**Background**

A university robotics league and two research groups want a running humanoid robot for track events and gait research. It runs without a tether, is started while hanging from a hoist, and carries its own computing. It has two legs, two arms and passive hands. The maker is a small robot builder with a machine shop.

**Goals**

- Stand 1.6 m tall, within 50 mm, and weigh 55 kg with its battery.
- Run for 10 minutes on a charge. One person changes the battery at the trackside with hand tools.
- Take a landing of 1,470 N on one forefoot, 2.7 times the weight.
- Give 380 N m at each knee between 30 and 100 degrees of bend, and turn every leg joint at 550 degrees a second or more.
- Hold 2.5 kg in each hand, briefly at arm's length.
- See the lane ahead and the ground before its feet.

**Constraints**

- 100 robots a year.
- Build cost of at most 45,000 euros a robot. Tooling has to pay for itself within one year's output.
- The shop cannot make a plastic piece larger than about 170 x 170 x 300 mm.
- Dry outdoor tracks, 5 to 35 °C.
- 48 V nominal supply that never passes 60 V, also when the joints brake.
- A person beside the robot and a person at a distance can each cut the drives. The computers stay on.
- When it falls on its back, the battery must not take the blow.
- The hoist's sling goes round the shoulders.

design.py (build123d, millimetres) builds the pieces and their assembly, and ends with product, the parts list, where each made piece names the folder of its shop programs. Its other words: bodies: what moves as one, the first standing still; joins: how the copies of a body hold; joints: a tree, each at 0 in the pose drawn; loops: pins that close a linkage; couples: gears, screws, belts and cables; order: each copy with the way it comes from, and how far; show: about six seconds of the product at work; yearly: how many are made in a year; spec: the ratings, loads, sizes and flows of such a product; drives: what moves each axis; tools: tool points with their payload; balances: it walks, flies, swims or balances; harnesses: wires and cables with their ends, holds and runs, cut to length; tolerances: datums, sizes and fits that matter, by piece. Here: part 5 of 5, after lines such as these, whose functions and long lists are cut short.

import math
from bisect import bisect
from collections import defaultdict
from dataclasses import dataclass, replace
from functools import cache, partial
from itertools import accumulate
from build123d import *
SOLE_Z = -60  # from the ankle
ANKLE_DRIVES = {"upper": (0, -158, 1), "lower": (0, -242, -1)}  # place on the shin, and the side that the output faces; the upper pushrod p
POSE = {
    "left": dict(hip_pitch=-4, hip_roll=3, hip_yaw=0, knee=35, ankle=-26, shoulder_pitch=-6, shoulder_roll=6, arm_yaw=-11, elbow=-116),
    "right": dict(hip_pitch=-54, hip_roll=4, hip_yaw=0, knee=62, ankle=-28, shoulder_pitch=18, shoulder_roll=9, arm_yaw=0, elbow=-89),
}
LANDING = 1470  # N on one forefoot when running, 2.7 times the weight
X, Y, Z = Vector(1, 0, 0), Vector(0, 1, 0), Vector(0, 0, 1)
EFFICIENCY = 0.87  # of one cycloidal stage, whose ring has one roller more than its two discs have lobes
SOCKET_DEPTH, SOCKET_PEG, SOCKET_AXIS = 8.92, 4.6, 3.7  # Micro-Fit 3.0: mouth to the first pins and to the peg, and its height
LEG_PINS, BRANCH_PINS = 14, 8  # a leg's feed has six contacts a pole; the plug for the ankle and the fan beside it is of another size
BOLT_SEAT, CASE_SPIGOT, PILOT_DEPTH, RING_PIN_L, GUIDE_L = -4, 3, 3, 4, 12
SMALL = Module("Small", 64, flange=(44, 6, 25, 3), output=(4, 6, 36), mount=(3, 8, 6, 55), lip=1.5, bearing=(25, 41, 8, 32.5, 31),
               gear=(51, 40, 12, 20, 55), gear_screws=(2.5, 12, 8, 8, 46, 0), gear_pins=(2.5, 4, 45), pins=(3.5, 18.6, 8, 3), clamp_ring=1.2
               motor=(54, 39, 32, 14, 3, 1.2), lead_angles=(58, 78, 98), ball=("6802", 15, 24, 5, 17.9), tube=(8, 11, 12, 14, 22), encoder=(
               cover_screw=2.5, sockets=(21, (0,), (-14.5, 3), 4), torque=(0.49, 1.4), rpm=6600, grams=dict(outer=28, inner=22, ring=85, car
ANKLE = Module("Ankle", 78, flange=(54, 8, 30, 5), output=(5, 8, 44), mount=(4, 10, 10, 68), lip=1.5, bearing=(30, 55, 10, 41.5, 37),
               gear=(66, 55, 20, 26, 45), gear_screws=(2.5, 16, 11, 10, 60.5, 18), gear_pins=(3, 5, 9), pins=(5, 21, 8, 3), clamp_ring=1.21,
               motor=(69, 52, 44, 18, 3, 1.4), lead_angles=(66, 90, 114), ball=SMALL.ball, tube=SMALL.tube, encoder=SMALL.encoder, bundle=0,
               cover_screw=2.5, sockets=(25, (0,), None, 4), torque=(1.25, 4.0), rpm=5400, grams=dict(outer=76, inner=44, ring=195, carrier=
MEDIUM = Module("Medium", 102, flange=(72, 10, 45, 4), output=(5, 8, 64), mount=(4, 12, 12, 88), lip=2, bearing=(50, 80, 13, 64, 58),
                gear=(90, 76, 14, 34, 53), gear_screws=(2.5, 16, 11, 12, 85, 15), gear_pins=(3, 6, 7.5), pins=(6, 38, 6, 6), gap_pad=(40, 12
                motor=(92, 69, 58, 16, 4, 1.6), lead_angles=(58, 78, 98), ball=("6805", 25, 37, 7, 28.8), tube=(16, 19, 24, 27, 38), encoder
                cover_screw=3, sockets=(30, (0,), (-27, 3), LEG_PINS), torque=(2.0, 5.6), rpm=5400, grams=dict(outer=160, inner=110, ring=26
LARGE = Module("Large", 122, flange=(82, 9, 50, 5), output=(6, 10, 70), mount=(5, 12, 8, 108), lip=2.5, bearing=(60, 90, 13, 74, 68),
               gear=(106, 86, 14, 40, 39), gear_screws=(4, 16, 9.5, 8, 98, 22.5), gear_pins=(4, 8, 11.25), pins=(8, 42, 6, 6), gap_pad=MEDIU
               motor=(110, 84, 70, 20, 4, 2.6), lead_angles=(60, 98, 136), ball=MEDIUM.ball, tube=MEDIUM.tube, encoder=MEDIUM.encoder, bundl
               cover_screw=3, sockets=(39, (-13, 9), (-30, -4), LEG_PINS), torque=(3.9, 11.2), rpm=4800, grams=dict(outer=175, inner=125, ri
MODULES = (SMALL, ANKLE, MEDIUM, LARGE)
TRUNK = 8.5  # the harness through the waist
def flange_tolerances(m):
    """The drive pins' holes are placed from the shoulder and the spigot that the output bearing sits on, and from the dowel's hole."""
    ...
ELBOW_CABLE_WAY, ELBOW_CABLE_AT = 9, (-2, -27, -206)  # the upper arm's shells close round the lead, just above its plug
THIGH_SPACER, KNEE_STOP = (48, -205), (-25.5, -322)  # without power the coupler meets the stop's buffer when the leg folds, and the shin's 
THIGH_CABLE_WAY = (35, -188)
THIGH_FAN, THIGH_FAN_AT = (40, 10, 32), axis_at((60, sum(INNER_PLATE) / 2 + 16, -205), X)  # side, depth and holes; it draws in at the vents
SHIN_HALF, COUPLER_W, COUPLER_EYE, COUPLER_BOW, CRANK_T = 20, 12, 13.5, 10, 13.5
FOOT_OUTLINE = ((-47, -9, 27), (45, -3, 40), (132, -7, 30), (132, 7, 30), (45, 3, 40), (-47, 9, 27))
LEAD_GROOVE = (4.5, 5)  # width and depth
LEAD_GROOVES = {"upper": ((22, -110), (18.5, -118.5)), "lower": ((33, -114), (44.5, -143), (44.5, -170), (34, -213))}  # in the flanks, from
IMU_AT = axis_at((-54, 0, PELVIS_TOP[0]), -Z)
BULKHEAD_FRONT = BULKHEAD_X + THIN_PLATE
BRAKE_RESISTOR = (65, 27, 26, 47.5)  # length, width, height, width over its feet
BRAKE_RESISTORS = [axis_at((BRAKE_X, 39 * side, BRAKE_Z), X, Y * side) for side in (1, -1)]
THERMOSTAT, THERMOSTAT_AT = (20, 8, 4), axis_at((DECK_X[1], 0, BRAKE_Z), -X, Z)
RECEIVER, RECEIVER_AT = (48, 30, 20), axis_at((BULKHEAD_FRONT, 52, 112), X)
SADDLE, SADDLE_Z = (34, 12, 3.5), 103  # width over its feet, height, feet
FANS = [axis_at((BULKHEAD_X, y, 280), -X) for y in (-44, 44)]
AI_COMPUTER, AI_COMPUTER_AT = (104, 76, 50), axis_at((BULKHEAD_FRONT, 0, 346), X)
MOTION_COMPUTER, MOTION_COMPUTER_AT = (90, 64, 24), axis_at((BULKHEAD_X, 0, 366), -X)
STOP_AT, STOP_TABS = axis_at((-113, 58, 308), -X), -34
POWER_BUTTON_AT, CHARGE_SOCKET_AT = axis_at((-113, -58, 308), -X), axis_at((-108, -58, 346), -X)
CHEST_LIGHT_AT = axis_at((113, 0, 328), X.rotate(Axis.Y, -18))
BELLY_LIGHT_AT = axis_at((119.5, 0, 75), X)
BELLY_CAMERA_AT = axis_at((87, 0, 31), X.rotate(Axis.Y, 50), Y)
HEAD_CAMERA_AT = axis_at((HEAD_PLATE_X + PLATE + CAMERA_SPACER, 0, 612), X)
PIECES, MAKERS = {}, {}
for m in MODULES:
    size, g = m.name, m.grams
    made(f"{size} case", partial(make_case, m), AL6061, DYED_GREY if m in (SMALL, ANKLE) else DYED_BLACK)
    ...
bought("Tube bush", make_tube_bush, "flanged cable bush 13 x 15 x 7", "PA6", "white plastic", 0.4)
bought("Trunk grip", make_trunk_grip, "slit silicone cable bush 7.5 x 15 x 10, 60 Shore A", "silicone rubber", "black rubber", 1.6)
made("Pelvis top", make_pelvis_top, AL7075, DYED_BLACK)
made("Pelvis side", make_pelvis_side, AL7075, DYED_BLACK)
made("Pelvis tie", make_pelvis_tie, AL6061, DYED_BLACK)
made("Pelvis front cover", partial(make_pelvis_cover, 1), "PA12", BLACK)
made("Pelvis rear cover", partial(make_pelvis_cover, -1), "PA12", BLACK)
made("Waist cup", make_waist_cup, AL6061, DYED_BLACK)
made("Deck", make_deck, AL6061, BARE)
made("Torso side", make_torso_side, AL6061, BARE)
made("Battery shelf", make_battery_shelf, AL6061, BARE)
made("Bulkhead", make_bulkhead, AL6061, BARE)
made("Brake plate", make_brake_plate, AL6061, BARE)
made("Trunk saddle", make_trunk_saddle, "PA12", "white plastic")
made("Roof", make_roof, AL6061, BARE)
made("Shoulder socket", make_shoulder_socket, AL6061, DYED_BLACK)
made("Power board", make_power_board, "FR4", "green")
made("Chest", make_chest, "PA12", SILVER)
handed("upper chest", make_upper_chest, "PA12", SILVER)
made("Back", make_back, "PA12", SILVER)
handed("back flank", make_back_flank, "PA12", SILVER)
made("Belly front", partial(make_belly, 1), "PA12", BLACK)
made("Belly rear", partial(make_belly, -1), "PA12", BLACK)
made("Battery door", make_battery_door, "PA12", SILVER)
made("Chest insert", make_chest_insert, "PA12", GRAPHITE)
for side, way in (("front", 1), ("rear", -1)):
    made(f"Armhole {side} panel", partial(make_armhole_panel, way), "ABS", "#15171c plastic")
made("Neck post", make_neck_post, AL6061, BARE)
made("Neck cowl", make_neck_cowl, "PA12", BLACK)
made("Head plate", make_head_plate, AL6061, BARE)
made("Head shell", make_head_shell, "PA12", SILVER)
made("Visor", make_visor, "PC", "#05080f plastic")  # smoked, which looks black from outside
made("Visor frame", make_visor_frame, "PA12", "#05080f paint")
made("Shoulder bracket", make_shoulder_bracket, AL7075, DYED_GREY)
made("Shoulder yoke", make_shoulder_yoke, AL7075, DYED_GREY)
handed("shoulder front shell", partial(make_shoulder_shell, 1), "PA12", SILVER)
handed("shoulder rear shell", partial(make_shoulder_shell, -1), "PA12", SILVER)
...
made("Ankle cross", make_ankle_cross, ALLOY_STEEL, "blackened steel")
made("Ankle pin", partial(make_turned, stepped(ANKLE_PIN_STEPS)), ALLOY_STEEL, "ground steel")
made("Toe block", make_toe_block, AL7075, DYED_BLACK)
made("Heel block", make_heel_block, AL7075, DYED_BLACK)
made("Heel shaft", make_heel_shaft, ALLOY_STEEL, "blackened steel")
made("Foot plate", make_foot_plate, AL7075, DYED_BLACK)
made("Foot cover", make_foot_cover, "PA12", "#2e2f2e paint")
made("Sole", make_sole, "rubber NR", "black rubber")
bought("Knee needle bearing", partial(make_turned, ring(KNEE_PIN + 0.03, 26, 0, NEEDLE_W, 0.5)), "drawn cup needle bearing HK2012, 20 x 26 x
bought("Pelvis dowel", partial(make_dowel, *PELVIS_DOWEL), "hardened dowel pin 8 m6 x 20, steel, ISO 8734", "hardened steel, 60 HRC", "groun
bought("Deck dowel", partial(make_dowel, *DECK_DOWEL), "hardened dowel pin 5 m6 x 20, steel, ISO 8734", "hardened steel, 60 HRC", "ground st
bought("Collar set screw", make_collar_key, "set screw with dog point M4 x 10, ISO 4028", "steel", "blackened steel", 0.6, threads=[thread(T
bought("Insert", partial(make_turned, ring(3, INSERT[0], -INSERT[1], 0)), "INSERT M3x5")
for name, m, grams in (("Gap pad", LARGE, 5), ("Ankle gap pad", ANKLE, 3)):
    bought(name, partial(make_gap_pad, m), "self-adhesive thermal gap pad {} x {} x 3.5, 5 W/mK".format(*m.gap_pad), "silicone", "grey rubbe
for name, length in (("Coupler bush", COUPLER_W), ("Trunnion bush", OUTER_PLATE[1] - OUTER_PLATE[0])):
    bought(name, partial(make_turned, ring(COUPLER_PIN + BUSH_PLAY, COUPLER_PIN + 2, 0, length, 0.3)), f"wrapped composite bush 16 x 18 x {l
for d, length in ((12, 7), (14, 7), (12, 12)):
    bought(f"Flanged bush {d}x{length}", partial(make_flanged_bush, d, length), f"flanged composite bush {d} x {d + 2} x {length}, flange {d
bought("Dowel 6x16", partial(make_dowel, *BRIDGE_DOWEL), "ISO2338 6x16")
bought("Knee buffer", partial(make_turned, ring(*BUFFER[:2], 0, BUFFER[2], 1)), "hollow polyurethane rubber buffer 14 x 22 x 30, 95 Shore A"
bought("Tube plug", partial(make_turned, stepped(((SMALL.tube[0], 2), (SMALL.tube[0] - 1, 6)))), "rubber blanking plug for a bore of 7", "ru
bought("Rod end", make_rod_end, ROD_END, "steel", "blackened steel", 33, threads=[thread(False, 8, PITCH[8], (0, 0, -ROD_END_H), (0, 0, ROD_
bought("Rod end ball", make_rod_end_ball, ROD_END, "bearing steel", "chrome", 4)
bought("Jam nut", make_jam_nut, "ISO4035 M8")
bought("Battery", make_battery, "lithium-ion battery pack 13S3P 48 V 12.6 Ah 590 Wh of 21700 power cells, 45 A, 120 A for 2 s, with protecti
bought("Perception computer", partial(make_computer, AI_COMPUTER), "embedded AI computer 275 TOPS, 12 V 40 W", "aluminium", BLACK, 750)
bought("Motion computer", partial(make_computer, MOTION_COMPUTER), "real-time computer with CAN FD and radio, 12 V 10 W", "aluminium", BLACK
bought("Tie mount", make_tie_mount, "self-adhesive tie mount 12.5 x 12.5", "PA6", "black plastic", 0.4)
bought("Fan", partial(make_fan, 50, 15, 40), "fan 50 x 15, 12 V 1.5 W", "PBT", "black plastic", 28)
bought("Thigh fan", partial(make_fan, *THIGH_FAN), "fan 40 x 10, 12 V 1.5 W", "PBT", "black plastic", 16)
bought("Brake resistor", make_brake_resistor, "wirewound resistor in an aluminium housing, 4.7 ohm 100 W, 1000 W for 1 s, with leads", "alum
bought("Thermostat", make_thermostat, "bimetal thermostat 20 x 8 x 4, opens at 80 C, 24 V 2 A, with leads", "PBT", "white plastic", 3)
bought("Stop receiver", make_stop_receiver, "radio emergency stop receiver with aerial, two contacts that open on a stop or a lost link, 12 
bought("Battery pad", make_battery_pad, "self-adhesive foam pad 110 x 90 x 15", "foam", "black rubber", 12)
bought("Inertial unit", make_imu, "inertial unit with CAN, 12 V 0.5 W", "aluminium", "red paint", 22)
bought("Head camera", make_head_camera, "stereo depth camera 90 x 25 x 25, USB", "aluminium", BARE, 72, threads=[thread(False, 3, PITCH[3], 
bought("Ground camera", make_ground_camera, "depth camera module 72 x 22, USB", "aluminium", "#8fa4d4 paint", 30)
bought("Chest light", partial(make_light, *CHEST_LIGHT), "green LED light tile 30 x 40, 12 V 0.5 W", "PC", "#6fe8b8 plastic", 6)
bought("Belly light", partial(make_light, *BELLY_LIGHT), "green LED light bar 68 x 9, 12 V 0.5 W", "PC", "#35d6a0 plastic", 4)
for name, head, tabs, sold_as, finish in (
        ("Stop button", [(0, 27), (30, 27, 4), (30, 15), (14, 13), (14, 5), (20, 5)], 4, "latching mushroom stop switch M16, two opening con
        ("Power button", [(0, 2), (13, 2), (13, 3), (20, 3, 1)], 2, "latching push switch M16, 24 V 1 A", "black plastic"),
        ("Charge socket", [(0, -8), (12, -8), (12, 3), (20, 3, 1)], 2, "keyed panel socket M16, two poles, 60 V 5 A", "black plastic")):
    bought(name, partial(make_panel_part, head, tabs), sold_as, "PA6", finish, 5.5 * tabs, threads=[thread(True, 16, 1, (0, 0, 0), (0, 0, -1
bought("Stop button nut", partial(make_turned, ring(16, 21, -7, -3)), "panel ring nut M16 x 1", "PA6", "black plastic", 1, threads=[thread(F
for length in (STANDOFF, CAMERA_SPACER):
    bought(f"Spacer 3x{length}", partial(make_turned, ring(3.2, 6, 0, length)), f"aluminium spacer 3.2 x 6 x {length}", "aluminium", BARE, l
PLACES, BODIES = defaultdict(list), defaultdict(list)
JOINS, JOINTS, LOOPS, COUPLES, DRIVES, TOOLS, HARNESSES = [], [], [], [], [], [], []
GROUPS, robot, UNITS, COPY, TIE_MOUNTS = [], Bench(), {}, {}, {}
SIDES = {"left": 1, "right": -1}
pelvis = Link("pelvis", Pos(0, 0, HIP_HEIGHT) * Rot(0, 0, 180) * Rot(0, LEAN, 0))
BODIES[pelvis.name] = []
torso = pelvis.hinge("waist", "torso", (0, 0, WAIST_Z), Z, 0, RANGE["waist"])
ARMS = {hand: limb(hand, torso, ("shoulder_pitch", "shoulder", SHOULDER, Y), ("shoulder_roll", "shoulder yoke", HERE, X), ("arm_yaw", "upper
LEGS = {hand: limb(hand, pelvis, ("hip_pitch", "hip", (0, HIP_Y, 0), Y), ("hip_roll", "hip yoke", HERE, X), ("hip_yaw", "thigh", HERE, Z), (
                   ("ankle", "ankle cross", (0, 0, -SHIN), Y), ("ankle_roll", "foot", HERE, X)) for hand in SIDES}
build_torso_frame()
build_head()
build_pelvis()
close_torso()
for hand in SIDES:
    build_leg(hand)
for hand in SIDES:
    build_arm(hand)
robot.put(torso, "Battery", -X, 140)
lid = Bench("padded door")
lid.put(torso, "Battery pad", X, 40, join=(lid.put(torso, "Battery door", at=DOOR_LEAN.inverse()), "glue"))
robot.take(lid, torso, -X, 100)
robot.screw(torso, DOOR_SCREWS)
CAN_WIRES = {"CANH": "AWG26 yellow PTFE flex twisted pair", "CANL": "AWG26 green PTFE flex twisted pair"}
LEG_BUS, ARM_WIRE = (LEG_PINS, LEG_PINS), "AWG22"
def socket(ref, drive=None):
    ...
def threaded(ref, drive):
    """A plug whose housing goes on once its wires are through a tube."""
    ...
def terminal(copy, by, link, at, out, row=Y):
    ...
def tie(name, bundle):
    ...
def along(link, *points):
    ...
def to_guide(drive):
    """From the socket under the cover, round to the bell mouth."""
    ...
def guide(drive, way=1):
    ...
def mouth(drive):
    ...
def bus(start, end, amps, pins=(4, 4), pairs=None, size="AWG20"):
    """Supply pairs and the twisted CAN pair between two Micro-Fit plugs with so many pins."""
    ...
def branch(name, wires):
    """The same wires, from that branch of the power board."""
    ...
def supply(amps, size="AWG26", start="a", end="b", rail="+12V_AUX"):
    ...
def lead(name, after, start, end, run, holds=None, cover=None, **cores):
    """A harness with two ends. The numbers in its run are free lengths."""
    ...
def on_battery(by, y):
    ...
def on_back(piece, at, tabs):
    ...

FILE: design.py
def wire_torso():
    after = COPY["belly on"]
    lead("Battery lead", after, socket("J1"), on_battery("XT90", 2), [125, *along(torso, (-10, 8, 266), (-22, 5, 275), (-50, 3, 283), (-78, 2, 283))],
         wires=[["GND", "a.1", "b.1", "AWG10 black silicone", 45], ["VBAT", "a.2", "b.2", "AWG10 red silicone", 45]])
    lead("Power button", "@back", on_back("Power button", POWER_BUTTON_AT, 2), on_battery("JST XH 2", -37), [110, *along(torso, (-60, -52, 300), (-75, -40, 280))],
         wires=[["WAKE", "a.1", "b.1", "AWG24 orange silicone", 0.01], ["WAKE_RETURN", "a.2", "b.2", "AWG24 black silicone", 0.01]])
    lead("Charge lead", "@back", on_back("Charge socket", CHARGE_SOCKET_AT, 2), on_battery("XT30", -21), [140, *along(torso, (-58, -50, 340), (-70, -26, 315))], wires=supply(5, "AWG18", rail="CHARGE"))
    for k, (ref, at) in enumerate(zip(("J15", "J16"), BRAKE_RESISTORS), 1):
        side = math.copysign(1, at.position.Y)
        lead(f"Brake resistor {k}", after, socket(ref), terminal(f"Brake resistor-{k}", "lead", torso.within(at), (BRAKE_RESISTOR[0] / 2, 0, 9), X, Y), [115, *along(torso, (36, 66 * side, 160), (64, 79 * side, 126))],
             wires=[["BRAKE", "a.1", "b.1", "AWG18 white PTFE", 4.2], [f"+48V_BRAKE_{k}", "a.2", "b.2", "AWG18 red PTFE", 4.2]])
    lead("Thermostat", after, socket("J18"), terminal("Thermostat-1", "lead", torso.within(THERMOSTAT_AT), (THERMOSTAT[0] / 2, 0, THERMOSTAT[2] / 2), X), [95, *along(torso, (30, 0, 155), (60, 0, 136))],
         wires=[["+12V_AUX", "a.1", "b.1", "AWG24 red PTFE", 0.3], ["COOL", "a.2", "b.2", "AWG24 white PTFE", 0.3]])
    stop_chain = lambda *nets: [[net, f"a.{pin}", f"b.{pin}", f"AWG26 {colour} silicone", 0.15] for pin, (net, colour) in enumerate(nets, 1)]
    lead("Stop receiver", after, socket("J17"), terminal("Stop receiver-1", "lead", torso.within(RECEIVER_AT), (-8, 8, RECEIVER[2]), Z, X), [75, *along(torso, (20, 38, 150), (20, 42, 126))],
         wires=stop_chain(("+12V_AUX", "red"), ("GND", "black"), ("COOL", "white"), ("LINK_A", "brown"), ("COOL", "white"), ("LINK_B", "violet")))
    lead("Waist drive", after, socket("J6"), socket("J1", UNITS["waist"]), [140, *along(torso, (24, -33, 140), (54, -14, 97), (55, -3, 73))], cover="twisted", wires=branch("WAIST", bus("a", "b", 5, (6, LEG_PINS))))
    HARNESSES.append(dict(
        name="Waist trunk", after=after,
        ends={"left feed": socket("J2"), "right feed": socket("J3"), "sense": socket("J14"), **{hand: threaded("J1", UNITS[hand, "hip pitch"]) for hand in SIDES},
              "imu": {**terminal("Inertial unit-1", "JST GH 4", pelvis, IMU_AT.position + (12, 8, -8), X), "fitted_in_place": True}},
        holds={"above": {"tie": COPY["saddle"], "at": torso.point(0, 0, SADDLE_Z), "along": torso.way(-Z)},
               "grip": {"by": COPY["Trunk grip"], "at": UNITS["waist"].out.point(0, 0, BOLT_SEAT - 1.5), "along": torso.way(-Z)}, "below": tie("below the waist", TRUNK)},
        runs=[*({"via": [end, free, *along(torso, (16, y, 140), (12, y / 2, 126), (1, 0, 116)), "above"], "cover": "braid"} for end, y, free in (("left feed", 14, 60), ("right feed", -14, 60), ("sense", 30, 80))),
              ["above", 120, *along(torso, (0, 0, 72), (0, 0, 20)), "grip", 65, *along(pelvis, (1, 0, 90), (10, 0, 80)), "below"],
              *({"via": ["below", 110 if side > 0 else 125, *along(pelvis, (56, 4 * side, 71), (72, 9 * side, 40), (68, 10 * side, 8 + 8 * side)), hand], "cover": "braid"} for hand, side in SIDES.items()),
              {"via": ["below", 130, *along(pelvis, (51, 12, 79), (38, 26, 77), (-10, 22, 75), (-28, 9, 78)), "imu"], "cover": "twisted"}],
        wires=[*(wire for hand in SIDES for wire in branch(f"{hand.upper()}_LEG", bus(f"{hand} feed", hand, 18, LEG_BUS))), *supply(0.05, start="sense", end="imu"),
               ["CANH_WAIST", "sense.3", "imu.3", CAN_WIRES["CANH"], 0.05], ["CANL_WAIST", "sense.4", "imu.4", CAN_WIRES["CANL"], 0.05]]))
    low, high, front = AI_COMPUTER_AT.position.Z - AI_COMPUTER[1] / 2, MOTION_COMPUTER_AT.position.Z - MOTION_COMPUTER[1] / 2, BULKHEAD_FRONT + AI_COMPUTER[2]
    lead("Perception supply", after, socket("J7"), terminal("Perception computer-1", "Micro-Fit 2x1", torso, (20, -36, low), -Z), [90, *along(torso, (22, -56, 240), (21, -40, 280))], wires=supply(3.4, "AWG20", rail="+12V"))
    buses = [[f"{line}_{name}", f"a.{first + k}", f"b.{first + k}", CAN_WIRES[line], 0.05]
             for k, name in enumerate(("LEFT_LEG", "RIGHT_LEG", "LEFT_ARM", "RIGHT_ARM", "WAIST")) for line, first in (("CANH", 2), ("CANL", 11))]
    watched = [[net, f"a.{pin}", f"b.{pin}", "AWG26 white silicone", 0.01] for net, pin in (("SEE_RUN_A", 7), ("SEE_RUN_B", 8), ("ARM", 9), ("SEE_MID", 16), ("SEE_RAIL", 17), ("HEARTBEAT", 18))]
    lead("Motion computer", after, socket("J8"), terminal("Motion computer-1", "Micro-Fit 2x9", torso, (-36, -30, high), -Z),
         [220, *along(torso, (24, -28, 252), (14, -62, 290), (-6, -73, 320), (-22, -75, 326), (-44, -66, 322), (-50, -42, 312))], cover="braid",
         wires=[["+12V_AUX", "a.1", "b.1", "AWG22 red silicone", 0.9], ["GND", "a.10", "b.10", "AWG22 black silicone", 0.9], *buses, *watched])
    lead("Network", after, terminal("Perception computer-1", "RJ45", torso, (6, -8, low), -Z), terminal("Motion computer-1", "RJ45", torso, (-36, -7, high), -Z),
         [100, *along(torso, (0, -8, 273), (-15, -8, 267), (-31, -8, 274), (-36, -8, 295))], cables=[{"kind": "slim Cat6 patch cable", "d": 3, "from": "a", "to": "b"}])
    usb = [{"kind": "USB cable", "d": 3.5, "from": "a", "to": "b", "amps": 0.7}]
    lead("Head camera", "Head camera-1", terminal("Perception computer-1", "USB-C", torso, (front, 44, 325), X, Z), terminal("Head camera-1", "USB-C", torso, HEAD_CAMERA_AT.position + (12, 0, 12.5), Z),
         [510, *along(torso, (70, 36, 345), (52, 12, 388), (20, 0, 396), (0, 0, 420), (0, 0, 600), (2, 0, 650), (20, 0, 678), (55, 0, 676))], cables=usb)
    camera = torso.within(BELLY_CAMERA_AT)
    lead("Ground camera", after, terminal("Perception computer-1", "USB-C", torso, (front, -44, 325), X, Z), terminal("Ground camera-1", "USB-C", camera, (-24, 11, -9), Y, X),
         [135, *along(torso, (72, -44, 300), (40, -66, 240)), "upper", 85, "lower", 200, *along(torso, (38, -76, 110), (52, -72, 80), (74, -66, 70), (96, -54, 72), (106, -36, 69))], {name: tie(("camera lead", name), 3.5) for name in ("upper", "lower")}, cables=usb)
    for k, (ref, at) in enumerate(zip(("J10", "J9"), FANS), 1):
        lead(f"Fan {k}", after, socket(ref), terminal(f"Fan-{k}", "lead", torso, at.position - Z * 8, X), [60, *along(torso, (4, at.position.Y, 260))], wires=supply(0.13))
    for name, ref, at, free, way in (("Chest light", "J11", CHEST_LIGHT_AT, 290, ((40, 2, 180), (80, 2, 200), (70, 0, 290))), ("Belly light", "J12", BELLY_LIGHT_AT, 185, ((40, 44, 135), (54, 26, 80), (72, 18, 68)))):
        lead(name, after, socket(ref), terminal(f"{name}-1", "lead", torso.within(at), (0, 0, -4), -Z, X), [free, *along(torso, *way)], wires=supply(0.04))
    lead("Stop button", after, socket("J13"), on_back("Stop button", STOP_AT, 4),
         [120, *along(torso, (6, 58, 258), (-8, 70, 300), (-21, 73, 324)), "t", 130, *along(torso, (-40, 36, 318), (-58, 46, 312))], {"t": tie("stop lead", 2.7)},
         wires=stop_chain(("LINK_A", "brown"), ("RUN_A", "orange"), ("LINK_B", "violet"), ("RUN_B", "blue")))


def wire_arm(hand):
    flank, shoulder, yoke, upper, _ = ARMS[hand]
    pitch, roll, yaw, elbow = (UNITS[hand, joint] for joint in ("shoulder pitch", "shoulder roll", "arm yaw", "elbow"))
    lead(f"{hand} arm feed", COPY["belly on"], socket("J4" if hand == "left" else "J5"), socket("J1", pitch),
         [125, *along(flank, (26, 64, 150), (22, 77, 172), (6, 77, 200)), "t", 120, *along(flank, (-6, 79, 285)), *along(pitch.link, (48, 0, SMALL.rim - SOCKET_AXIS))],
         {"t": tie((hand, "arm feed"), SMALL.bundle)}, "twisted", wires=branch(f"{hand.upper()}_ARM", bus("a", "b", 4, size=ARM_WIRE)))
    for first, second, amps, held, before, behind in (
            (pitch, roll, 3, "shoulder", [90, *along(shoulder, (1, -48, 0))], [22, *along(shoulder, (-22, -36, 0))]),
            (roll, yaw, 2, "shoulder yoke", [95, *along(yoke, (43, 0, -3), (46.5, 0, -16))], [30, *along(yoke, (45, 0, -38), (38, 0, -41))]),
            (yaw, elbow, 1, "upper arm", [120, *along(upper, (0, 2, -120))], [95, *along(upper, (-3, 0, -180), (-4, -23, -194), ELBOW_CABLE_AT)])):
        plugged = second.cover if second is yaw else second.fitted  # the yaw module goes into its collar with the plug on
        lead(f"{first.name} to {second.name}", first.grip, threaded("J2", first), {**threaded("J1", second), "after": plugged}, [28, *to_guide(first), "g", before[0], mouth(first), *before[1:], "t", *behind],
             {"g": guide(first), "t": {**tie((hand, held), SMALL.bundle), "after": second.fitted}}, wires=bus("a", "b", amps, size=ARM_WIRE))


def wire_leg(hand):
    _, hip, yoke, thigh, shin, *_ = LEGS[hand]
    pitch, roll, yaw, knee = (UNITS[hand, joint] for joint in ("hip pitch", "hip roll", "hip yaw", "knee"))
    lead(f"{hand} hip pitch to roll", pitch.grip, threaded("J2", pitch), {**threaded("J1", roll), "after": roll.fitted},
         [55, *to_guide(pitch), "g", 140, mouth(pitch), *along(hip, (3, -58, -4), (9, -54, -15), (14, -49, -27)), "t", 80, *along(hip, (1, -22, -56), (-10, -13, -60), (-26, -4, -57))],
         {"g": guide(pitch), "t": {**tie((hand, "hip"), LARGE.bundle), "after": roll.fitted}}, wires=bus("a", "b", 16, LEG_BUS))
    lead(f"{hand} hip roll to yaw", yaw.grip, {**threaded("J2", roll), "after": roll.fitted}, threaded("J2", yaw),
         [45, *to_guide(roll), "roll", 130, mouth(roll), *along(yoke, (60, 0, -3), (68, 0, -18)), "t", 185, *along(yoke, (66, 0, -51), (55, 0, -55.5), (20, 0, -58), (3, 0, -68)), mouth(yaw), "yaw", 45, *to_guide(yaw)[::-1]],
         {"roll": {**guide(roll), "after": roll.fitted}, "t": tie((hand, "hip yoke"), MEDIUM.bundle), "yaw": guide(yaw, -1)}, wires=bus("a", "b", 15, LEG_BUS))
    over_rim = lambda y: along(knee.link, (60, y, LARGE.rim - 4), (66, y, LARGE.rim + 6), (69, y, -45))
    lead(f"{hand} hip yaw to knee", COPY[hand, "hip yoke"], socket("J1", yaw), socket("J1", knee),
         [90, *along(thigh, (35, -37, -171)), *over_rim(LARGE.sockets[1][0])[1::-1]], cover="braid", wires=bus("a", "b", 14, LEG_BUS))
    (cable_x, cable_z), (spacer_x, spacer_z), floor = THIGH_CABLE_WAY, THIGH_SPACER, SHIN_HALF - LEAD_GROOVE[1] + 1.6
    in_groove = {name: along(shin, *[(x, -side * floor, z) for x, z in LEAD_GROOVES[name]]) for name, (*_, side) in ANKLE_DRIVES.items()}
    in_nose = lambda name: along(UNITS[hand, name].link, (43.5, 0, ANKLE.web + 2), (41.5, 0, ANKLE.rim - 3.5))
    HARNESSES.append(dict(
        name=f"{hand} knee to ankle", after=COPY[hand, "spacer"],
        ends={"knee": threaded("J3", knee), "fan": terminal(COPY[hand, "fan"], "lead", thigh, THIGH_FAN_AT.position + (0, 10, 18), -X), **{name: socket("J1", UNITS[hand, name]) for name in ANKLE_DRIVES}},
        holds={"spacer": {"tie": COPY[hand, "spacer"], "at": thigh.point(spacer_x, 18, spacer_z + 9.5), "along": thigh.way(Y)},
               "thigh": {**tie((hand, "thigh"), 4.5), "after": f"@{hand} outer thigh"}, "shin": tie((hand, "shin"), 4.5),
               "flank": {"by": "glue", "on": COPY[hand, "shin"], "at": shin.point(LEAD_GROOVES["lower"][1][0], floor, ANKLE_DRIVES["upper"][1]), "along": shin.way(-Z)}},
        runs=[{"via": ["knee", 130, *over_rim(LARGE.sockets[1][1]), *along(thigh, (cable_x, -20, cable_z), (cable_x + 2, 0, cable_z)), "spacer", 120, *along(thigh, (48, 33, -200), (47, 38, -225), (42, 38, -262)), "thigh"], "cover": "braid"},
              ["spacer", 33, *along(thigh, (48, 28, -188), (53, 22, -185)), "fan"],
              {"via": ["thigh", 215, *along(thigh, (12, 39, -305), (4, 39, -324), (-20, 40.5, -336), (-36, 40.5, -356), (-39, 40.5, -380)), *along(shin, (2, 23.5, -36)), "shin"], "cover": "grey sleeve"},  # its slack lies inside the thigh
              *({"via": via, "cover": "twisted"} for via in (
                  ["shin", 90, *along(shin, (22, 0, -98)), *in_groove["upper"], *in_nose("upper"), "upper"],
                  ["shin", 85, *in_groove["lower"][:2], "flank", 103, *in_groove["lower"][2:], *in_nose("lower"), "lower"]))],
        wires=[*([net.replace("+48V", f"+48V_{name.upper()}>+48V"), *rest] for k, name in enumerate(ANKLE_DRIVES, 1) for net, *rest in bus("knee", name, 4, (BRANCH_PINS, 4), [(k, 1)])),
               ["+12V", "knee.3", "fan.1", "AWG26 red silicone", 0.13], ["GND", "knee.7", "fan.2", "AWG26 black silicone", 0.13]]))


wire_torso()
for hand in SIDES:
    wire_arm(hand)
    wire_leg(hand)

def stride(hand, hip, knee, ankle, shoulder, elbow, shoulder_roll=15, **more):
    angles = dict(hip_pitch=hip, knee=knee, ankle=ankle, shoulder_pitch=shoulder, shoulder_roll=shoulder_roll, elbow=elbow, **more)
    return {f"{hand} {joint.replace('_', ' ')}": angle - POSE[hand].get(joint, 0) for joint, angle in angles.items()}


RUN = [(12, 30, 12, -40, -105), (-15, 105, 10, -10, -105), (-60, 62, -18, 24, -100), (-28, 42, -17, -5, -100)]
SHOW = [{"move": {**stride("left", *RUN[k % 4]), **stride("right", *RUN[(k + 2) % 4]), "waist": (-10, 0, 10, 0)[k % 4]}, "seconds": 0.35} for k in range(12)] + [
    {"move": {**stride("left", -22, 40, -20, -20, -80, hip_roll=10, hip_yaw=15, ankle_roll=-10, shoulder_roll=120, arm_yaw=70),
              **stride("right", -22, 40, -20, -20, -80, hip_roll=10, hip_yaw=15, ankle_roll=-10, shoulder_roll=120, arm_yaw=70), "waist": 25}, "seconds": 1.2},
    {"move": {drive["joint"]: 0 for drive in DRIVES}, "seconds": 1}]


def copies(piece):
    shape = MAKERS[piece]()
    return [place * shape for place in PLACES[piece]]


if __name__ == "__main__":
    assembly = Compound(children=[
        *copies("Small case"),  # Small case
        *copies("Small rotor shaft"),  # Small rotor shaft
        *copies("Small wire tube"),  # Small wire tube
        *copies("Small ring gear"),  # Small ring gear
        *copies("Small disc carrier"),  # Small disc carrier
        *copies("Small eccentric"),  # Small eccentric
        *copies("Small stator"),  # Small stator
        *copies("Small rotor"),  # Small rotor
        *copies("Small flange"),  # Small flange
        *copies("Small carrier bolt"),  # Small carrier bolt
        *copies("Small end shield"),  # Small end shield
        *copies("Small rear cover"),  # Small rear cover
        *copies("Small clamp ring"),  # Small clamp ring
        *copies("Small lead guide"),  # Small lead guide
        *copies("Lead grip 2"),  # Lead grip 2
        *copies("Small driver board"),  # Small driver board
        *copies("Small output bearing outer ring"),  # Small output bearing outer ring
        *copies("Small output bearing inner ring"),  # Small output bearing inner ring
        *copies("Small encoder disc"),  # Small encoder disc
        *copies("Small output magnet"),  # Small output magnet
        *copies("Bearing 6802 inner ring"),  # Bearing 6802 inner ring
        *copies("Bearing 6802 outer ring"),  # Bearing 6802 outer ring
        *copies("Wave washer 24"),  # Wave washer 24
        *copies("Dowel 3x10"),  # Dowel 3x10
        *copies("Ankle case"),  # Ankle case
        *copies("Ankle rotor shaft"),  # Ankle rotor shaft
        *copies("Ankle wire tube"),  # Ankle wire tube
        *copies("Ankle ring gear"),  # Ankle ring gear
        *copies("Ankle disc carrier"),  # Ankle disc carrier
        *copies("Ankle eccentric"),  # Ankle eccentric
        *copies("Ankle stator"),  # Ankle stator
        *copies("Ankle rotor"),  # Ankle rotor
        *copies("Ankle flange"),  # Ankle flange
        *copies("Ankle carrier bolt"),  # Ankle carrier bolt
        *copies("Ankle end shield"),  # Ankle end shield
        *copies("Ankle rear cover"),  # Ankle rear cover
        *copies("Ankle clamp ring"),  # Ankle clamp ring
        *copies("Ankle driver board"),  # Ankle driver board
        *copies("Ankle output bearing outer ring"),  # Ankle output bearing outer ring
        *copies("Ankle output bearing inner ring"),  # Ankle output bearing inner ring
        *copies("Ankle encoder disc"),  # Ankle encoder disc
        *copies("Ankle output magnet"),  # Ankle output magnet
        *copies("Dowel 5x10"),  # Dowel 5x10
        *copies("Medium case"),  # Medium case
        *copies("Medium rotor shaft"),  # Medium rotor shaft
        *copies("Medium wire tube"),  # Medium wire tube
        *copies("Medium ring gear"),  # Medium ring gear
        *copies("Medium disc carrier"),  # Medium disc carrier
        *copies("Medium eccentric"),  # Medium eccentric
        *copies("Medium stator"),  # Medium stator
        *copies("Medium rotor"),  # Medium rotor
        *copies("Medium flange"),  # Medium flange
        *copies("Medium carrier bolt"),  # Medium carrier bolt
        *copies("Medium end shield"),  # Medium end shield
        *copies("Medium rear cover"),  # Medium rear cover
        *copies("Medium lead guide"),  # Medium lead guide
        *copies("Lead grip 5"),  # Lead grip 5
        *copies("Medium driver board"),  # Medium driver board
        *copies("Medium output bearing outer ring"),  # Medium output bearing outer ring
        *copies("Medium output bearing inner ring"),  # Medium output bearing inner ring
        *copies("Medium encoder disc"),  # Medium encoder disc
        *copies("Medium output magnet"),  # Medium output magnet
        *copies("Bearing 6805 inner ring"),  # Bearing 6805 inner ring
        *copies("Bearing 6805 outer ring"),  # Bearing 6805 outer ring
        *copies("Wave washer 37"),  # Wave washer 37
        *copies("Dowel 4x10"),  # Dowel 4x10
        *copies("Large case"),  # Large case
        *copies("Large rotor shaft"),  # Large rotor shaft
        *copies("Large wire tube"),  # Large wire tube
        *copies("Large ring gear"),  # Large ring gear
        *copies("Large disc carrier"),  # Large disc carrier
        *copies("Large eccentric"),  # Large eccentric
        *copies("Large stator"),  # Large stator
        *copies("Large rotor"),  # Large rotor
        *copies("Large flange"),  # Large flange
        *copies("Large carrier bolt"),  # Large carrier bolt
        *copies("Large end shield"),  # Large end shield
        *copies("Large rear cover"),  # Large rear cover
        *copies("Large lead guide"),  # Large lead guide
        *copies("Large driver board"),  # Large driver board
        *copies("Large output bearing outer ring"),  # Large output bearing outer ring
        *copies("Large output bearing inner ring"),  # Large output bearing inner ring
        *copies("Large encoder disc"),  # Large encoder disc
        *copies("Large output magnet"),  # Large output magnet
        *copies("Tube bush"),  # Tube bush
        *copies("Trunk grip"),  # Trunk grip
        *copies("Pelvis top"),  # Pelvis top
        *copies("Pelvis side"),  # Pelvis side
        *copies("Pelvis tie"),  # Pelvis tie
        *copies("Pelvis front cover"),  # Pelvis front cover
        *copies("Pelvis rear cover"),  # Pelvis rear cover
        *copies("Waist cup"),  # Waist cup
        *copies("Deck"),  # Deck
        *copies("Torso side"),  # Torso side
        *copies("Battery shelf"),  # Battery shelf
        *copies("Bulkhead"),  # Bulkhead
        *copies("Brake plate"),  # Brake plate
        *copies("Trunk saddle"),  # Trunk saddle
        *copies("Roof"),  # Roof
        *copies("Shoulder socket"),  # Shoulder socket
        *copies("Power board"),  # Power board
        *copies("Chest"),  # Chest
        *copies("Left upper chest"),  # Left upper chest
        *copies("Right upper chest"),  # Right upper chest
        *copies("Back"),  # Back
        *copies("Left back flank"),  # Left back flank
        *copies("Right back flank"),  # Right back flank
        *copies("Belly front"),  # Belly front
        *copies("Belly rear"),  # Belly rear
        *copies("Battery door"),  # Battery door
        *copies("Chest insert"),  # Chest insert
        *copies("Armhole front panel"),  # Armhole front panel
        *copies("Armhole rear panel"),  # Armhole rear panel
        *copies("Neck post"),  # Neck post
        *copies("Neck cowl"),  # Neck cowl
        *copies("Head plate"),  # Head plate
        *copies("Head shell"),  # Head shell
        *copies("Visor"),  # Visor
        *copies("Visor frame"),  # Visor frame
        *copies("Shoulder bracket"),  # Shoulder bracket
        *copies("Shoulder yoke"),  # Shoulder yoke
        *copies("Left shoulder front shell"),  # Left shoulder front shell
        *copies("Right shoulder front shell"),  # Right shoulder front shell
        *copies("Left shoulder rear shell"),  # Left shoulder rear shell
        *copies("Right shoulder rear shell"),  # Right shoulder rear shell
        *copies("Left upper arm"),  # Left upper arm
        *copies("Right upper arm"),  # Right upper arm
        *copies("Left upper arm front shell"),  # Left upper arm front shell
        *copies("Right upper arm front shell"),  # Right upper arm front shell
        *copies("Left upper arm rear shell"),  # Left upper arm rear shell
        *copies("Right upper arm rear shell"),  # Right upper arm rear shell
        *copies("Left elbow bracket"),  # Left elbow bracket
        *copies("Right elbow bracket"),  # Right elbow bracket
        *copies("Left elbow outer shell"),  # Left elbow outer shell
        *copies("Right elbow outer shell"),  # Right elbow outer shell
        *copies("Left elbow inner shell"),  # Left elbow inner shell
        *copies("Right elbow inner shell"),  # Right elbow inner shell
        *copies("Elbow cap"),  # Elbow cap
        *copies("Forearm"),  # Forearm
        *copies("Left hand"),  # Left hand
        *copies("Right hand"),  # Right hand
        *copies("Hip bracket"),  # Hip bracket
        *copies("Left hip yoke"),  # Left hip yoke
        *copies("Right hip yoke"),  # Right hip yoke
        *copies("Left hip cover"),  # Left hip cover
        *copies("Right hip cover"),  # Right hip cover
        *copies("Left hip front guard"),  # Left hip front guard
        *copies("Right hip front guard"),  # Right hip front guard
        *copies("Left hip rear guard"),  # Left hip rear guard
        *copies("Right hip rear guard"),  # Right hip rear guard
        *copies("Left thigh top plate"),  # Left thigh top plate
        *copies("Right thigh top plate"),  # Right thigh top plate
        *copies("Left thigh inner plate"),  # Left thigh inner plate
        *copies("Right thigh inner plate"),  # Right thigh inner plate
        *copies("Thigh outer plate"),  # Thigh outer plate
        *copies("Thigh spacer"),  # Thigh spacer
        *copies("Left thigh outer shell"),  # Left thigh outer shell
        *copies("Right thigh outer shell"),  # Right thigh outer shell
        *copies("Left knee outer cheek"),  # Left knee outer cheek
        *copies("Right knee outer cheek"),  # Right knee outer cheek
        *copies("Left thigh inner shell"),  # Left thigh inner shell
        *copies("Right thigh inner shell"),  # Right thigh inner shell
        *copies("Left knee inner cheek"),  # Left knee inner cheek
        *copies("Right knee inner cheek"),  # Right knee inner cheek
        *copies("Left knee crank"),  # Left knee crank
        *copies("Right knee crank"),  # Right knee crank
        *copies("Left crank cheek"),  # Left crank cheek
        *copies("Right crank cheek"),  # Right crank cheek
        *copies("Knee coupler"),  # Knee coupler
        *copies("Crank pin"),  # Crank pin
        *copies("Crank trunnion"),  # Crank trunnion
        *copies("Knee stop"),  # Knee stop
        *copies("Lever pin"),  # Lever pin
        *copies("Knee pin"),  # Knee pin
        *copies("Knee thrust washer"),  # Knee thrust washer
        *copies("Knee sleeve"),  # Knee sleeve
        *copies("Knee outer cap"),  # Knee outer cap
        *copies("Knee inner cap"),  # Knee inner cap
        *copies("Knee cap disc"),  # Knee cap disc
        *copies("Ankle drive cap"),  # Ankle drive cap
        *copies("Left shin"),  # Left shin
        *copies("Right shin"),  # Right shin
        *copies("Ankle crank"),  # Ankle crank
        *copies("Upper pushrod"),  # Upper pushrod
        *copies("Lower pushrod"),  # Lower pushrod
        *copies("Ball spacer"),  # Ball spacer
        *copies("Ankle cross"),  # Ankle cross
        *copies("Ankle pin"),  # Ankle pin
        *copies("Toe block"),  # Toe block
        *copies("Heel block"),  # Heel block
        *copies("Heel shaft"),  # Heel shaft
        *copies("Foot plate"),  # Foot plate
        *copies("Foot cover"),  # Foot cover
        *copies("Sole"),  # Sole
        *copies("Knee needle bearing"),  # Knee needle bearing
        *copies("Pelvis dowel"),  # Pelvis dowel
        *copies("Deck dowel"),  # Deck dowel
        *copies("Collar set screw"),  # Collar set screw
        *copies("Insert"),  # Insert
        *copies("Gap pad"),  # Gap pad
        *copies("Ankle gap pad"),  # Ankle gap pad
        *copies("Coupler bush"),  # Coupler bush
        *copies("Trunnion bush"),  # Trunnion bush
        *copies("Flanged bush 12x7"),  # Flanged bush 12x7
        *copies("Flanged bush 14x7"),  # Flanged bush 14x7
        *copies("Flanged bush 12x12"),  # Flanged bush 12x12
        *copies("Dowel 6x16"),  # Dowel 6x16
        *copies("Knee buffer"),  # Knee buffer
        *copies("Tube plug"),  # Tube plug
        *copies("Rod end"),  # Rod end
        *copies("Rod end ball"),  # Rod end ball
        *copies("Jam nut"),  # Jam nut
        *copies("Battery"),  # Battery
        *copies("Perception computer"),  # Perception computer
        *copies("Motion computer"),  # Motion computer
        *copies("Tie mount"),  # Tie mount
        *copies("Fan"),  # Fan
        *copies("Thigh fan"),  # Thigh fan
        *copies("Brake resistor"),  # Brake resistor
        *copies("Thermostat"),  # Thermostat
        *copies("Stop receiver"),  # Stop receiver
        *copies("Battery pad"),  # Battery pad
        *copies("Inertial unit"),  # Inertial unit
        *copies("Head camera"),  # Head camera
        *copies("Ground camera"),  # Ground camera
        *copies("Chest light"),  # Chest light
        *copies("Belly light"),  # Belly light
        *copies("Stop button"),  # Stop button
        *copies("Power button"),  # Power button
        *copies("Charge socket"),  # Charge socket
        *copies("Stop button nut"),  # Stop button nut
        *copies("Spacer 3x8"),  # Spacer 3x8
        *copies("Spacer 3x40"),  # Spacer 3x40
        *copies("Screw M2.5x16"),  # Screw M2.5x16
        *copies("Screw M3x12"),  # Screw M3x12
        *copies("Screw M4x12"),  # Screw M4x12
        *copies("Screw M5x16"),  # Screw M5x16
        *copies("Screw M5x20"),  # Screw M5x20
        *copies("Screw M3x14"),  # Screw M3x14
        *copies("Screw M3x20"),  # Screw M3x20
        *copies("Screw M3x6"),  # Screw M3x6
        *copies("Screw M3x8"),  # Screw M3x8
        *copies("Screw M2.5x12"),  # Screw M2.5x12
        *copies("Screw M4x8"),  # Screw M4x8
        *copies("Screw M5x12"),  # Screw M5x12
        *copies("Screw M4x10"),  # Screw M4x10
        *copies("Screw M3x50"),  # Screw M3x50
        *copies("Tapping screw 2.9x16"),  # Tapping screw 2.9x16
        *copies("Screw M3x10"),  # Screw M3x10
        *copies("Screw M4x16"),  # Screw M4x16
        *copies("Screw M6x20"),  # Screw M6x20
        *copies("Screw M3x35"),  # Screw M3x35
        *copies("Tapping screw 2.9x9.5"),  # Tapping screw 2.9x9.5
        *copies("Screw M8x25"),  # Screw M8x25
        *copies("Screw M6x12"),  # Screw M6x12
        *copies("Screw M3x16"),  # Screw M3x16
        *copies("Screw M8x35"),  # Screw M8x35
        *copies("Screw M8x16"),  # Screw M8x16
        *copies("Screw M6x60"),  # Screw M6x60
        *copies("Screw M4x20"),  # Screw M4x20
    ])

product = {
    "name": "Running humanoid robot",
    "yearly": 100,
    "pieces": PIECES,
    "bodies": BODIES,
    "joins": JOINS,
    "joints": JOINTS,
    "loops": LOOPS,
    "couples": COUPLES,
    "drives": DRIVES,
    "tools": TOOLS,
    "balances": True,
    "harnesses": HARNESSES,
    "tolerances": {f"{m.name} flange": flange_tolerances(m) for m in MODULES},
    "order": GROUPS + robot.steps,
    "show": SHOW,
    "spec": {"grams": 55000, "volts": 48, "loads": [  # the mass is an estimate
        {"on": COPY["left foot"], "newtons": LANDING, "way": [0, 0, 1], "at": LEGS["left"][-1].point(FOOT_OUTLINE[2][0], 0, SOLE_Z)},
        {"joint": "left knee", "newton_metres": round(LARGE.torque[1] * LARGE.ratio * EFFICIENCY)}]},
}
